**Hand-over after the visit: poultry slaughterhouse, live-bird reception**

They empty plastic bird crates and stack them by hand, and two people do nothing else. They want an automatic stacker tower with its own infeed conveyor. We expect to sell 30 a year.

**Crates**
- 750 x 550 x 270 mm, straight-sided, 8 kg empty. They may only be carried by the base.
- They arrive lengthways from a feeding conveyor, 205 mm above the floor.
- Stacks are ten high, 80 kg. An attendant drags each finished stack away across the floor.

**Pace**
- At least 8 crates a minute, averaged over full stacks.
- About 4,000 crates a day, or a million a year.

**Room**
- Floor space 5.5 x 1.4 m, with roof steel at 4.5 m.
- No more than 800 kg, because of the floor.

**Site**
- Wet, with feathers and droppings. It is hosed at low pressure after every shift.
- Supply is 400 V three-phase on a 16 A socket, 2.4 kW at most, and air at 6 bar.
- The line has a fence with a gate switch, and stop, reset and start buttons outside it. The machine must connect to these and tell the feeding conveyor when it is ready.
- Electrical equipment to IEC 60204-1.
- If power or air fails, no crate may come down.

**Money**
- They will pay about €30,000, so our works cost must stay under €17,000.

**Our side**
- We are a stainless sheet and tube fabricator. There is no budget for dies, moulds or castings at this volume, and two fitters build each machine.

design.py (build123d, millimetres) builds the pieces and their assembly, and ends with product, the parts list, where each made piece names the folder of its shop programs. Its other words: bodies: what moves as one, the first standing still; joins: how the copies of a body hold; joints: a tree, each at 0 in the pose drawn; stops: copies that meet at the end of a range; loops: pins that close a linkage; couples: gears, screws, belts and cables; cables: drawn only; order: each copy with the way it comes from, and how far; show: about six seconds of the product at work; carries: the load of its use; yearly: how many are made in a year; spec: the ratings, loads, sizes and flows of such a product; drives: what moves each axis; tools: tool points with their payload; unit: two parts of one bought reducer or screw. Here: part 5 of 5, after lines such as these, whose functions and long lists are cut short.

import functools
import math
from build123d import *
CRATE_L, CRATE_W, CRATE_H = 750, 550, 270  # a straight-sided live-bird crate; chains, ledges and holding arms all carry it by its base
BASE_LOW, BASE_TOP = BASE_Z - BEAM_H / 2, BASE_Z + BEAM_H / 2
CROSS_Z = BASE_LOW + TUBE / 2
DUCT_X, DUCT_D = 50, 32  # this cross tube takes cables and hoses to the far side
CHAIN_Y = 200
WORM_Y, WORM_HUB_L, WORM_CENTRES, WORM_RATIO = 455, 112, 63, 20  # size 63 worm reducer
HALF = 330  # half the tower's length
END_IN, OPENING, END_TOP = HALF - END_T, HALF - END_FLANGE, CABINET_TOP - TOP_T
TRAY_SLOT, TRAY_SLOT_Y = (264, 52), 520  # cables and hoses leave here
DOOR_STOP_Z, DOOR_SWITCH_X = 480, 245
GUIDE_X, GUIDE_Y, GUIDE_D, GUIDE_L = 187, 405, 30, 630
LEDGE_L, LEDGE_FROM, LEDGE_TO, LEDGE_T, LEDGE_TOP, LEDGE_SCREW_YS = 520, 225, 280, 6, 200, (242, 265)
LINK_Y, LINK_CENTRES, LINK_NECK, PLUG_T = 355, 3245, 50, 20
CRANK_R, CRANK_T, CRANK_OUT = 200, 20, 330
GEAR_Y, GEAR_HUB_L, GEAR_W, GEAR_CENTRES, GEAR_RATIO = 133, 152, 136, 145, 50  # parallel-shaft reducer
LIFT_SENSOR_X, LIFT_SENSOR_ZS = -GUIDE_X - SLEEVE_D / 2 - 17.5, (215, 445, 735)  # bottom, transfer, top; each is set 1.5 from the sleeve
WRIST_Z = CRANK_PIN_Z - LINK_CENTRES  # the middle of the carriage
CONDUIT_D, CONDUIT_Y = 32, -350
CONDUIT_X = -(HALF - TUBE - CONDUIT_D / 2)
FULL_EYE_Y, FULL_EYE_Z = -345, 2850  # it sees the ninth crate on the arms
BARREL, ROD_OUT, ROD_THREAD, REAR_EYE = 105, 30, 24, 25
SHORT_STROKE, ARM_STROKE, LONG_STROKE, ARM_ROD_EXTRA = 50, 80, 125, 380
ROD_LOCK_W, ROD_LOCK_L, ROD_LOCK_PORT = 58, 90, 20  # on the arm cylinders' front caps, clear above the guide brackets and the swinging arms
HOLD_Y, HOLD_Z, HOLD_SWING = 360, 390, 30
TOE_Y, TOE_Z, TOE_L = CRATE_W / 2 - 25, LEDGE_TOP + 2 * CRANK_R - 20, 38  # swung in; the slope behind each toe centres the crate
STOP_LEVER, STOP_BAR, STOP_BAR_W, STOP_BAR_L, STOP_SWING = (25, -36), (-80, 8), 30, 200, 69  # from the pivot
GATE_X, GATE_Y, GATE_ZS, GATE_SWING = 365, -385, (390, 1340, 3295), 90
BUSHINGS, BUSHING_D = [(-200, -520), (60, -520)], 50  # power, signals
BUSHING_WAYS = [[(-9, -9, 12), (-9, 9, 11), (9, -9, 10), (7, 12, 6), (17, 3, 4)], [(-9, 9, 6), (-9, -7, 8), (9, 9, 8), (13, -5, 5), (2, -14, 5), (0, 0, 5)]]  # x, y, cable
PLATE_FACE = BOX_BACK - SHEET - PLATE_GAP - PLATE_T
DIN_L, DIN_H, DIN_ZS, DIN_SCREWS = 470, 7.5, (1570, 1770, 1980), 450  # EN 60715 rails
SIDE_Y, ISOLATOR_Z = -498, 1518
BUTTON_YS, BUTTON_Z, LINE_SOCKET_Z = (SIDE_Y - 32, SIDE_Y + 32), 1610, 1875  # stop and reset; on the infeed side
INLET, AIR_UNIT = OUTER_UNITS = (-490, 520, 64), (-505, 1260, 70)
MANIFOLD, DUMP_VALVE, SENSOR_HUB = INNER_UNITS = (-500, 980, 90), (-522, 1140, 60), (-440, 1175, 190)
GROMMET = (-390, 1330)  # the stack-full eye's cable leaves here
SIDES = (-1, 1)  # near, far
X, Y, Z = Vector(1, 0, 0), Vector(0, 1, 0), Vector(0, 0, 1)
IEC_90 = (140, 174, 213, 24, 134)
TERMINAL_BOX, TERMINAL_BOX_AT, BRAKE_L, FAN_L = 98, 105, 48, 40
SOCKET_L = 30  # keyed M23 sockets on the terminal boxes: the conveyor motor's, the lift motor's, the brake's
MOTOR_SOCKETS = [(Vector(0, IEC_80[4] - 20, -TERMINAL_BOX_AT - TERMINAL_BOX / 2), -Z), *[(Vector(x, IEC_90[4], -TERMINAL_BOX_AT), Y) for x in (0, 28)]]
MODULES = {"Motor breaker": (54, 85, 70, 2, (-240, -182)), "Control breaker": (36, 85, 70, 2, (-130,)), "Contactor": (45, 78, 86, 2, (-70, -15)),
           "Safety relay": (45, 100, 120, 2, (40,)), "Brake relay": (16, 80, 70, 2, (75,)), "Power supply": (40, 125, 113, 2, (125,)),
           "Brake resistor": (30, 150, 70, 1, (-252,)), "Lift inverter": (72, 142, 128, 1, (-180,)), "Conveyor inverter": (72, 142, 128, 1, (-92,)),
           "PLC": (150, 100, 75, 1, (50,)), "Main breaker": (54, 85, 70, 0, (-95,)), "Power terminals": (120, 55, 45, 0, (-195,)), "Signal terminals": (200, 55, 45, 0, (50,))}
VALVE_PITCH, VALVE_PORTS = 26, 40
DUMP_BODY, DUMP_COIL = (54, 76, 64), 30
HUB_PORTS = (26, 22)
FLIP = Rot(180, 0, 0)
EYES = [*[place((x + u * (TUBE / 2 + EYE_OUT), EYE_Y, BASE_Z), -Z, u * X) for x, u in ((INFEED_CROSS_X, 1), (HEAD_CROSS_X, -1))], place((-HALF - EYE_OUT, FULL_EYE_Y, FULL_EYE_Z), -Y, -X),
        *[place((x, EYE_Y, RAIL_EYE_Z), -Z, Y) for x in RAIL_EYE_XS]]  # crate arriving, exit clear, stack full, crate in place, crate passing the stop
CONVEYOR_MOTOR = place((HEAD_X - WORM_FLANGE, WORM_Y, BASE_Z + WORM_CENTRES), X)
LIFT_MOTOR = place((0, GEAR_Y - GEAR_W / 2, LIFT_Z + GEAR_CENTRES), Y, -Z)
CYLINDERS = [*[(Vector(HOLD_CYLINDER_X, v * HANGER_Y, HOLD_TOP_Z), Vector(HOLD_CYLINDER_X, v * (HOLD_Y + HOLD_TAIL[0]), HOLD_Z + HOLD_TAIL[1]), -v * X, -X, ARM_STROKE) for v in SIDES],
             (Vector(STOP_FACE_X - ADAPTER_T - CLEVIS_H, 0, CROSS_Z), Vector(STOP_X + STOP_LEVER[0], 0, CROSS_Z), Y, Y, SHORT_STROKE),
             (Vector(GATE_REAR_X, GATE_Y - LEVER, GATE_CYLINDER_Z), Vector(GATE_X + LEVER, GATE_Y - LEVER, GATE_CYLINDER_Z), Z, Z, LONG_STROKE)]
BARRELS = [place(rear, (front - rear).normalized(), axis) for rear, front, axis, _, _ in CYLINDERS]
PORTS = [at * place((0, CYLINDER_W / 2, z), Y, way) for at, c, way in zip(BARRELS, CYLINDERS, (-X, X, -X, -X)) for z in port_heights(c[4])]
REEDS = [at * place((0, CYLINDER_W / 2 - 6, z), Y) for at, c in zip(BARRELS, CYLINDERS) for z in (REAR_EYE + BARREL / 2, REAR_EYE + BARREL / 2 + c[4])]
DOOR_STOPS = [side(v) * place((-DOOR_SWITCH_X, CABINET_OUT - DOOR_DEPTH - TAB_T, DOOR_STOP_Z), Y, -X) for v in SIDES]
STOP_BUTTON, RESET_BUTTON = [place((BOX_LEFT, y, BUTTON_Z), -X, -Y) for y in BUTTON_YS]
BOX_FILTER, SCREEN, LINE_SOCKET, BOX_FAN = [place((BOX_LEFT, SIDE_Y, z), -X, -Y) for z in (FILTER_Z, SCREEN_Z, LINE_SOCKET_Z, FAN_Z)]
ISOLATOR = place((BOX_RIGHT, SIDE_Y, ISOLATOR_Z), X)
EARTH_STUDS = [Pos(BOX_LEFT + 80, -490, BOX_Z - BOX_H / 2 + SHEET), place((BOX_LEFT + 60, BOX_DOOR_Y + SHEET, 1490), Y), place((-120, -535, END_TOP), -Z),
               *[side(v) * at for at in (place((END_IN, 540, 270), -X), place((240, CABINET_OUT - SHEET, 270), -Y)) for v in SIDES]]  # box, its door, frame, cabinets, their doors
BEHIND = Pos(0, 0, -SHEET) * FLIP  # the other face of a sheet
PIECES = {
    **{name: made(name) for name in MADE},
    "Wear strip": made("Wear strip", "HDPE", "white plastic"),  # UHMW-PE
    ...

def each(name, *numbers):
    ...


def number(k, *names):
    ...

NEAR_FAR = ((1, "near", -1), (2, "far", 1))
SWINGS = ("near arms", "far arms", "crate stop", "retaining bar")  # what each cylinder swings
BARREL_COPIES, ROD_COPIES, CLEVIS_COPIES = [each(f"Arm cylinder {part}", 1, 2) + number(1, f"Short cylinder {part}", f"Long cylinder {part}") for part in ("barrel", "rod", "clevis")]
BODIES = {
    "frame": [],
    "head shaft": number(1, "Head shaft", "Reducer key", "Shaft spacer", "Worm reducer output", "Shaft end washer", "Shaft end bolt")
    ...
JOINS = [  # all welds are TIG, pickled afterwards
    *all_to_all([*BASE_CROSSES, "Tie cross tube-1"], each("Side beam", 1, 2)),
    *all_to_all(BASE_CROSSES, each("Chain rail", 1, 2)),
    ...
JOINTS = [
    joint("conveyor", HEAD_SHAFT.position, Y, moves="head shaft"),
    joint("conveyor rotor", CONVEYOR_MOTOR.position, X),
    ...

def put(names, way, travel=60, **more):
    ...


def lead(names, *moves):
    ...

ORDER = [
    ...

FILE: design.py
    lead("Lock cam-1", -X * 30, -Y * 100), put("@box door", -Y), put(each("Door pin", 5, 6), Z, 70),  # the cam goes on its handle first, and the door is hung open
]

# ---- Cables and hoses

POWER, SIGNAL, CONTROL, EARTH, AIR = "black rubber", "grey plastic", "dark blue plastic", "green plastic", "blue plastic"
BEND = 3.6  # radius of every bend, in diameters
UNDER_Z = BASE_LOW - 9  # runs that are tied under the cross tubes


def cable(d, finish, *corners):
    """A cable through these corners, all rounded. A corner that moves is (body, point)."""
    bodies, points = zip(*[(c[0], Vector(c[1])) if isinstance(c, tuple) and len(c) == 2 else ("frame", Vector(c)) for c in corners])
    ways = [(b - a).normalized() for a, b in zip(points, points[1:])]
    through = [(bodies[0], points[0], ways[0])]
    for body, point, before, after in zip(bodies[1:], points[1:], ways, ways[1:]):
        reach = BEND * d * max(0.3, math.tan(math.radians(before.get_angle(after) / 2)))
        through += [(body, point - before * reach, before), (body, point + after * reach, after)]
    through.append((bodies[-1], points[-1], ways[-1]))
    return {"d": d, "finish": finish, "through": [[body, [round(c, 2) for c in point], [round(c, 4) for c in way]] for body, point, way in through]}


def terminal(name, end, across=0, deep=25, lead_out=24, copy=0):
    """A terminal on top of (end 1) or under (end -1) a rail unit, and the first corner of its wire."""
    height, row, xs = MODULES[name][1], *MODULES[name][3:]
    point = Vector(xs[copy] + across, PLATE_FACE - DIN_H - deep, DIN_ZS[row] + end * height / 2)
    return [point, point + Z * (end * lead_out)]


def wire(d, finish, first, second, *between):
    return cable(d, finish, *first, *between, *second[::-1])


def plug(at, point, way, lead_out, body="frame"):
    """The end of a cable at this point of a placed piece, and its first corner."""
    return [(body, (at * Pos(Vector(point) + way * reach)).position) for reach in (0, lead_out)]


def bushing(k, way, low=1385):
    """Down through a bushing of the control box."""
    dx, dy, _ = BUSHING_WAYS[k][way]
    return [(BUSHINGS[k][0] + dx, BUSHINGS[k][1] + dy, z) for z in (1468, low)]


def conduit(dx, dy, low, high):
    return [(CONDUIT_X + dx, CONDUIT_Y + dy, z) for z in (low, high)]


def duct(dx, dz, near_z, far_z):
    """Down the near cabinet, across through the duct, and up the far cabinet."""
    x, y, z = DUCT_X + dx, TRAY_SLOT_Y - 1.6 * dz, CROSS_Z + dz
    return [(x, -y, near_z), (x, -y, z), (x, y, z), (x, y, far_z)]


def under_base(drop, lane_y, end):
    """Out through the near tray's slot, along the near beam, and over the chain's return run to an end."""
    x = end[0][1].X
    return [(*drop, UNDER_Z), (drop[0], lane_y, UNDER_Z), (x, lane_y, UNDER_Z), *[(x, s * 30 - CHAIN_Y, BASE_LOW + 10) for s in SIDES], *end[::-1]]


def to_hub(d, port, drop, *corners):
    """From a socket of the sensor hub to the place (x, y) where the cable turns up or down, and on."""
    y, z = SENSOR_HUB[0] + (port % 2 - 0.5) * HUB_PORTS[0], SENSOR_HUB[1] + (port // 2 - 3.5) * HUB_PORTS[1]
    return cable(d, SIGNAL, (50 - END_IN, y, z), (drop[0], y, z), (*drop[:2], z), *corners)


def hose(valve, row, *corners):
    y, z = MANIFOLD[0] + (valve - 1.5) * VALVE_PITCH, MANIFOLD[1] + row * VALVE_PORTS / 2
    return cable(8, AIR, (70 - END_IN, y, z), (*corners[0][:2], z), *corners[1:])


SOCKETS = [plug(at, (24, 0, 11), X, 50, f"{SWINGS[k // 2]} barrel") for k, at in enumerate(PORTS)]
REED_ENDS = [plug(at, (0, 0, 5), Z, 22 if k // 2 == 2 else 48, f"{SWINGS[k // 2]} barrel") for k, at in enumerate(REEDS)]
EYE_ENDS = [plug(at, (0, 0, 36), Z, 30) for at in EYES]
DOOR_SWITCH_ENDS = [plug(at * FLIP, (0, 0, 36), Z, 30) for at in DOOR_STOPS]
ROD_LOCK_ENDS = [plug(at, (0, ROD_LOCK_W / 2 + ROD_LOCK_PORT, REAR_EYE + BARREL + ARM_STROKE + ROD_LOCK_L / 2), Y, 30, f"{name} barrel") for at, name in zip(BARRELS[:2], SWINGS[:2])]
MOTOR_ENDS = [plug(at, point + way * SOCKET_L, way, out) for at, (point, way), out in zip((CONVEYOR_MOTOR, LIFT_MOTOR, LIFT_MOTOR), MOTOR_SOCKETS, (96, 120, 126))]
EARTH_ENDS = [plug(at, (0, 0, 14), Z, 25, body) for at, body in zip(EARTH_STUDS, ("frame", "box door", "frame", "frame", "frame", "near door", "far door"))]

CABLES = [
    # 400 V and 230 V
    wire(12, POWER, plug(Pos(20 - HALF, *INLET[:2]), (0, 0, 0), X, 60), plug(ISOLATOR * BEHIND, (-8, -8, 55), Z, 30),
         (-245, -525, 640), (-295, -571, 800), (-295, -571, 1290), (-270, -540, 1345), bushing(0, 0)[1], (-209, -529, 1492), (-162, -570, 1492), (120, -570, 1492)),
    wire(8, POWER, plug(ISOLATOR * BEHIND, (14, 14, 55), Z, 30), terminal("Main breaker", -1, 0, 8, 48), (130, -441, 1480)),
    wire(6, POWER, terminal("Main breaker", 1), terminal("Power terminals", 1, 25, lead_out=39)),
    wire(6, POWER, terminal("Power terminals", 1, 35, 8, 30), terminal("Contactor", 1, 0, 8, 56, 1), (185, -440, 1628), (185, -440, 2075)),
    wire(6, POWER, terminal("Contactor", -1, copy=1), terminal("Contactor", -1)),
    wire(6, POWER, terminal("Contactor", 1, lead_out=28), terminal("Motor breaker", 1, 10, copy=1)),
    wire(6, POWER, terminal("Motor breaker", 1, -8, copy=1), terminal("Motor breaker", 1)),
    wire(6, POWER, terminal("Motor breaker", -1), terminal("Lift inverter", 1)),
    wire(6, POWER, terminal("Motor breaker", -1, copy=1), terminal("Conveyor inverter", 1)),
    wire(5, POWER, terminal("Lift inverter", -1, -22), terminal("Brake resistor", -1)),
    wire(11, POWER, terminal("Lift inverter", -1, -29, 77.5), MOTOR_ENDS[1], bushing(0, 1, 1365)[1], *conduit(0, -6, 1365, 3864)),
    wire(10, POWER, terminal("Conveyor inverter", -1, 0, 85, 60), MOTOR_ENDS[0],
         (-191, -529, 1540), bushing(0, 2)[1], (-160, -562, 1300), (-160, -562, 600), (72, -562, 560), (72, -512, 450), *duct(7, 5, 380, 0)[:2], (DUCT_X + 7, WORM_Y, 140), (200, WORM_Y, 100), (390, WORM_Y, 100)),
    wire(5, POWER, terminal("Power terminals", 1, -45, 8, 30), terminal("Control breaker", 1, 0, 8, 52), (-286, -440, 1628), (-286, -440, 2075)),
    wire(5, POWER, terminal("Control breaker", -1, 0, 8, 52), terminal("Power supply", -1, -10, 8, 32)),
    wire(4, EARTH, terminal("Power terminals", -1, -50), EARTH_ENDS[0]),
    wire(4, EARTH, plug(EARTH_STUDS[0], (-3, 0, 11), -X, 50), EARTH_ENDS[1], (-300, -540, 1490), (-270, -540, 1560)),
    wire(4, EARTH, terminal("Power terminals", -1, 12), EARTH_ENDS[2], *bushing(0, 4)),
    *[wire(4, EARTH, wall, door, *[(body, point + Z * 90) for body, point in (wall[1], door[1])]) for wall, door in zip(EARTH_ENDS[3:5], EARTH_ENDS[5:])],
    # 24 V in the box
    wire(5, CONTROL, terminal("Power supply", -1, 12), terminal("Signal terminals", 1, 87)),
    wire(10, CONTROL, terminal("PLC", -1, 20), terminal("Signal terminals", 1, 20)),
    wire(5, CONTROL, terminal("Safety relay", -1, 0, 22), terminal("Signal terminals", 1, -90, 22, 260)),
    wire(3, CONTROL, terminal("Safety relay", -1, 0, 40), terminal("PLC", 1, -10, 40)),
    wire(3, CONTROL, terminal("Safety relay", 1, 0, 20), terminal("Brake relay", 1, 0, 20, 34)),
    wire(3, CONTROL, terminal("Brake relay", -1, 0, 40), terminal("PLC", 1, 25, 40)),
    *[wire(3, CONTROL, terminal("Safety relay", 1, 0, deep, 15), terminal("Contactor", 1, 0, deep, 26, k)) for k, deep in enumerate((45, 55))],
    *[wire(2.5, CONTROL, plug(button * BEHIND, (y - PLATE_FACE + DIN_H + deep, 0, 42), Z, 11), terminal("Safety relay", 1, -14, deep, 30), (-278, PLATE_FACE - DIN_H - deep, 2060))
      for button, y, deeps in zip((STOP_BUTTON, RESET_BUTTON), BUTTON_YS, ((82, 86), (33, 37))) for deep in deeps],
    wire(3, CONTROL, terminal("Brake resistor", 1, 0, 48, 50), terminal("Safety relay", -1, -14, 48, 35)),
    wire(8, SIGNAL, [(LINE_SOCKET * Pos(0, 0, -14)).position], terminal("Safety relay", -1, -12, PLATE_FACE - DIN_H - SIDE_Y, 55)),
    wire(4, CONTROL, terminal("Safety relay", -1, 16, 70, 50), terminal("Signal terminals", 1, 96, 12, 60), (146, -503.5, 1880), (146, -445.5, 1760)),
    wire(4, CONTROL, plug(BOX_FAN, (-38, -38, -34), -Z, 18), terminal("Signal terminals", 1, -75, 28, 44), (-278, -460, 1641)),
    wire(4, SIGNAL, terminal("PLC", -1, -60, 45, 45), terminal("Conveyor inverter", -1, 25, 45)),
    wire(4, SIGNAL, terminal("Conveyor inverter", -1, -25, 45), terminal("Lift inverter", -1, 25, 45)),
    wire(4, SIGNAL, terminal("PLC", 1, -60, 50, 40), plug(SCREEN, (35, -20, -32), -Z, 18), (-280, -533, 1860)),
    # 24 V in the machine
    wire(6, SIGNAL, terminal("Brake relay", 1, 0, 45, 45), MOTOR_ENDS[2], (165, -476, 2065), (165, -522, 1650), (-191, -500, 1612),
         *bushing(0, 3, 1348), (-240, -343, 1348), *conduit(-6, 7, 1348, 3836)),
    wire(6, SIGNAL, terminal("PLC", -1, 0, 52, 40), plug(LIFT_MOTOR, (0, 29, -IEC_90[2] - BRAKE_L - FAN_L - 18), Y, 190),
         (51, -511, 1620), bushing(1, 0, 1394)[1], (-150, -505, 1394), (-200, -343, 1394), *conduit(6, 7, 1394, 3790)),
    wire(8, SIGNAL, terminal("Signal terminals", -1, -70), plug(Pos(12 - END_IN, *SENSOR_HUB[:2]), (0, 0, 105), Z, 35), *bushing(1, 1, 1315), (-160, -535, 1315)),
    wire(8, SIGNAL, terminal("Signal terminals", -1, 20), plug(Pos(14 - END_IN, *MANIFOLD[:2]), (0, 5, 55), Z, 31), *bushing(1, 2, 1300), (69, -495, 1066)),
    wire(5, SIGNAL, terminal("Signal terminals", -1, 10, 8, 62), plug(Pos(DUMP_BODY[2] + DUMP_COIL / 2 - END_IN, *DUMP_VALVE[:2]), (0, 0, DUMP_COIL / 2), Z, 125),
         *bushing(1, 5, 1280), (20, -490, 1280)),
    wire(5, SIGNAL, terminal("Signal terminals", -1, 65), DOOR_SWITCH_ENDS[0], *bushing(1, 3), (140, -550, 1300), (140, -550, 540), (190, -497, DOOR_STOP_Z)),
    wire(5, SIGNAL, terminal("Signal terminals", -1, 8), DOOR_SWITCH_ENDS[1], *bushing(1, 4), (30, -552, 1330), (30, -552, 920), (62, -552, 860), *duct(8, -6, 800, 330), (58, 555, 400), (-150, 555, 440), (-190, 495, DOOR_STOP_Z)),
    *[to_hub(4, 2 * k, (7 * k - 215, -552), (7 * k - 215, -552, z + 45), *[(LIFT_SENSOR_X - 52, y, z + up) for y, up in ((-552, 45), (-440, 45), (-GUIDE_Y, 0))],
             (LIFT_SENSOR_X - 36, -GUIDE_Y, z)) for k, z in enumerate(LIFT_SENSOR_ZS[::-1])],
    *[to_hub(d, port, drop, *under_base(drop, lane_y, end)) for d, port, drop, lane_y, end in (
        (4, 6, (-115, -529), -320, EYE_ENDS[0]), (4, 1, (82, -538), -305, EYE_ENDS[3]), (4, 3, (92, -538), -318, EYE_ENDS[1]), (4, 14, (-58, -529), -277, EYE_ENDS[4]),
        (4, 8, (-85, -529), -297, REED_ENDS[4]), (4, 10, (-91, -529), -303, REED_ENDS[5]))],
    to_hub(4, 15, (-250, GROMMET[0]), (-250, *GROMMET), (-HALF - 20, *GROMMET), (-HALF - 4, GROMMET[0], 1480), (-HALF - 4, GROMMET[0], FULL_EYE_Z - 120), *EYE_ENDS[2][::-1]),
    *[to_hub(4, port, (x, -520), (x, -520, end[1][1].Z), *end[::-1]) for port, x, end in zip((5, 7), (120, 110), REED_ENDS[:2])],
    *[to_hub(4, port, way[0], *way[1:], *end[::-1]) for port, dx, end in zip((9, 11), (-3, 2), REED_ENDS[2:4]) for way in [duct(dx, -11, 0, end[1][1].Z)]],
    *[to_hub(4, port, tuple(end[1][1]), *end[::-1]) for port, end in zip((12, 13), REED_ENDS[6:])],
    # air
    cable(8, AIR, (25 - HALF, *AIR_UNIT[:2]), (56 - HALF, *AIR_UNIT[:2]), (56 - HALF, AIR_UNIT[0], DUMP_VALVE[1] + DUMP_BODY[1] / 2)),
    cable(8, AIR, *[(14 - END_IN, MANIFOLD[0] - 40, z) for z in (DUMP_VALVE[1] - DUMP_BODY[1] / 2, MANIFOLD[1] + 55)]),
    hose(2, 1, (120, -487), *SOCKETS[0][::-1]), hose(2, -1, (60, -487), *SOCKETS[1][::-1]),
    hose(1, -1, *duct(-6, 7, 0, SOCKETS[2][1][1].Z), *SOCKETS[2][::-1]), hose(1, 1, *duct(-8, -3, 0, SOCKETS[3][1][1].Z), *SOCKETS[3][::-1]),
    *[hose(0, row, (x, -539), *under_base((x, -539), lane_y, end)) for row, x, lane_y, end in ((1, -72, -287, SOCKETS[4]), (-1, -100, -311, SOCKETS[5]))],
    *[hose(3, row, (end[0][1].X - 40, -461), *end[::-1]) for row, end in zip((1, -1), SOCKETS[6:])],
    # the rod locks' air, from under the manifold
    cable(4, AIR, *[(14 - END_IN, -470, z) for z in (MANIFOLD[1] - 55, 890)], (200, -470, 890), (200, -537, ROD_LOCK_ENDS[0][1][1].Z), *ROD_LOCK_ENDS[0][::-1]),
    cable(4, AIR, *[(14 - END_IN, -485, z) for z in (MANIFOLD[1] - 55, 875)], (DUCT_X + 2, -485, 875), *duct(2, -3, 875, ROD_LOCK_ENDS[1][1][1].Z), *ROD_LOCK_ENDS[1][::-1]),
]

STACK_KG = 80  # ten empty crates
STACK_NEWTONS = 10 * STACK_KG
HAND_OVER = 360 + round(math.degrees(math.acos(1 - (TOE_Z - 16 - CRATE_H - LEDGE_TOP) / CRANK_R)))  # the crank's angle with a crate close under the toes


def admit(start):
    """A crate leaves the queue. The stop rises as its nose passes the eye behind the stop, and it runs on alone, creeping at last, until the eye at the shoe sees it.
    The stop drops again during that creep."""
    return [{"move": move, "seconds": 0.5, "steady": True} for move in ({"conveyor": start + 200}, {"conveyor": start + 400, "crate stop": STOP_SWING}, {"conveyor": start + 600, "crate stop": 0})]


def arms(angle):
    return {"near arms": angle, "far arms": angle}


product = {
    "name": "Poultry crate stacker tower",
    "yearly": 30,
    "pieces": PIECES,
    "bodies": BODIES,
    "joins": JOINS,
    "joints": JOINTS,
    "stops": [{"joint": f"{name} arms", "at": HOLD_SWING, "between": number(2 * k, "Holding arm", "Arm stop pin")} for k, name, _ in NEAR_FAR],
    "loops": [*[{"between": [f"{name} link", f"{name} carriage"], "at": [0, v * LINK_Y, WRIST_Z], "axis": [0, 1, 0]} for _, name, v in NEAR_FAR],
              *[{"between": [f"{name} piston", name], "at": list(c[1]), "axis": list(c[2])} for name, c in zip(SWINGS, CYLINDERS)]],
    "couples": [{"follows": "conveyor rotor", "drive": "conveyor", "ratio": WORM_RATIO, "between": number(1, "Worm reducer input", "Worm reducer output"), "unit": True},
                {"follows": "lift rotor", "drive": "lift", "ratio": -GEAR_RATIO, "between": number(1, "Lift reducer input", "Lift reducer output"), "unit": True},
                *[{"follows": f"{name} idler", "drive": "conveyor", "between": number(k, "Idler sprocket", "Drive sprocket"), "belt": f"Conveyor chain-{k}"} for k, name, _ in NEAR_FAR]],
    "drives": [{"joint": "conveyor", "by": number(1, "Conveyor motor stator", "Conveyor motor rotor"), "rated": 80, "peak": 120, "speed": 420},
               {"joint": "lift", "by": number(1, "Lift motor stator", "Lift motor rotor"), "rated": 470, "peak": 600, "speed": 170, "brake": True},
               *[{"joint": name, "by": [BARREL_COPIES[k], ROD_COPIES[k]], "rated": rated, "peak": peak, "speed": speed}
                 for k, (name, rated, peak, speed) in enumerate(zip(SWINGS, (64, 64, 19, 28), (92, 92, 27, 39), (90, 90, 230, 90)))]],  # pulling at 6 bar, the crate stop's pushing; rated at 70% of that
    "tools": [{"on": f"Lifting ledge-{k}", "at": [0, v * (LEDGE_FROM + LEDGE_TO) / 2, LEDGE_TOP], "payload_kg": STACK_KG / 2} for k, _, v in NEAR_FAR],
    # Rails: 400 V 3-phase 16 A from the inlet through the isolator, the C16 main breaker, both contactors and a C10 breaker to each inverter (5G2.5, then 2.5 mm2);
    #   230 V 4 A through the control breaker to the power supply (1.5 mm2); 24 V 5 A from the power supply to the signal terminals (2.8 A drawn); air at 6 bar.
    # Lift motor, 3.4 A (5 peak): lift inverter, 4.1 A (6.2 peak), with its braking resistor; screened 4G1.5 up the conduit.
    # Lift brake, 24 V 1.3 A: brake relay, from a PLC output; 2 x 1 up the conduit to the motor's terminal box. Encoder: the PLC's counter; 8 x 0.25 up the conduit.
    # Conveyor motor, 1.9 A (2.9 peak): conveyor inverter, 2.3 A (3.5 peak); screened 4G1.5 through the duct. Inverters and touch screen: the PLC's RS-485.
    # Four valves, 0.08 A each: PLC outputs; multipole cable. Three lift sensors, eight reed switches: PLC inputs; the sensor hub and its trunk cable.
    # The safety relay reads, each on inputs of its own: the stop button, both door switches, the fence's gate switch and the line's stop buttons (two channels each),
    #   both reset buttons, the contactors' mirror contacts, the dump valve's pressure switch and the braking resistor's thermal switch.
    #   It drops both contactors, and cuts the 24 V of the brake relay, the four valves and the dump valve (0.13 A), whose spring then vents all four cylinders.
    # Line socket: the gate switch and the stop, reset and start buttons outside the fence, and a ready signal that lets the feeding conveyor run; to the safety relay,
    #   which passes start and ready to and from the PLC. Only the outside reset clears a gate stop; the screen and buttons on the tower are for setting up.
    # Air: from the service unit, which is locked off from outside the cabinet, through the dump valve to the manifold, and from its supply to both rod locks.
    # Earth: from the inlet to the terminals, and from there to both motors and to studs on the box and the frame; each door has its strap.
    # The box's fan, 0.2 A: the signal terminals. Each motor has its fan on its shaft.
    "cables": CABLES,
    "order": ORDER,
    "carries": [{"on": each("Lifting ledge", 1, 2), "newtons": STACK_NEWTONS}],
    "show": [*admit(0),
             {"move": {"lift": 20}, "seconds": 0.2},  # the ledges take it off the chains
             {"move": {"lift": 180, "conveyor": 1000}, "seconds": 1, "steady": True},  # the chains start again, and bring the next crate while the lift works
             {"move": {"conveyor": 1160, **arms(HOLD_SWING)}, "seconds": 0.4, "steady": True},  # the toes go under the crate's base
             {"move": {"lift": 360, "conveyor": 1600, "crate stop": STOP_SWING}, "seconds": 1.1, "steady": True},  # it stays on the arms
             {"move": {"conveyor": 1900}, "seconds": 0.8, "steady": True},  # the next crate enters only once the ledges are down; behind a stack's last, the stop stays up
             {"move": {"lift": HAND_OVER}, "seconds": 0.6},  # the last crate comes up under the toes
             {"move": {"lift": HAND_OVER + 4, **arms(22)}, "seconds": 0.3},  # it follows them as they rise and draw back, and takes the stack
             {"move": arms(0), "seconds": 0.3},
             {"move": {"lift": 360, "retaining bar": GATE_SWING}, "seconds": 1.1},
             {"move": {"conveyor": 2150}, "seconds": 1.5, "steady": True},  # the stack leaves at 0.15 m/s, while the stop holds the queue
             {"move": {"retaining bar": 0, "crate stop": 0}, "seconds": 1.1}],
    "spec": {"grams": 700000,
             "volts": 400, "watts": 2400, "size": [None, None, 4000],
             "work": [{"drive": "lift", "by": "motor", "out": "near carriage", "travel": 2 * CRANK_R, "newtons": STACK_NEWTONS, "rated": 470000}],
             "flows": [{"of": "air", "bar": 6, "in": list((PORTS[0] * Pos(22, 0, 11)).position), "out": list((BARRELS[0] * Pos(0, 14, REAR_EYE + BARREL / 2)).position), "bore": 4}]},
}
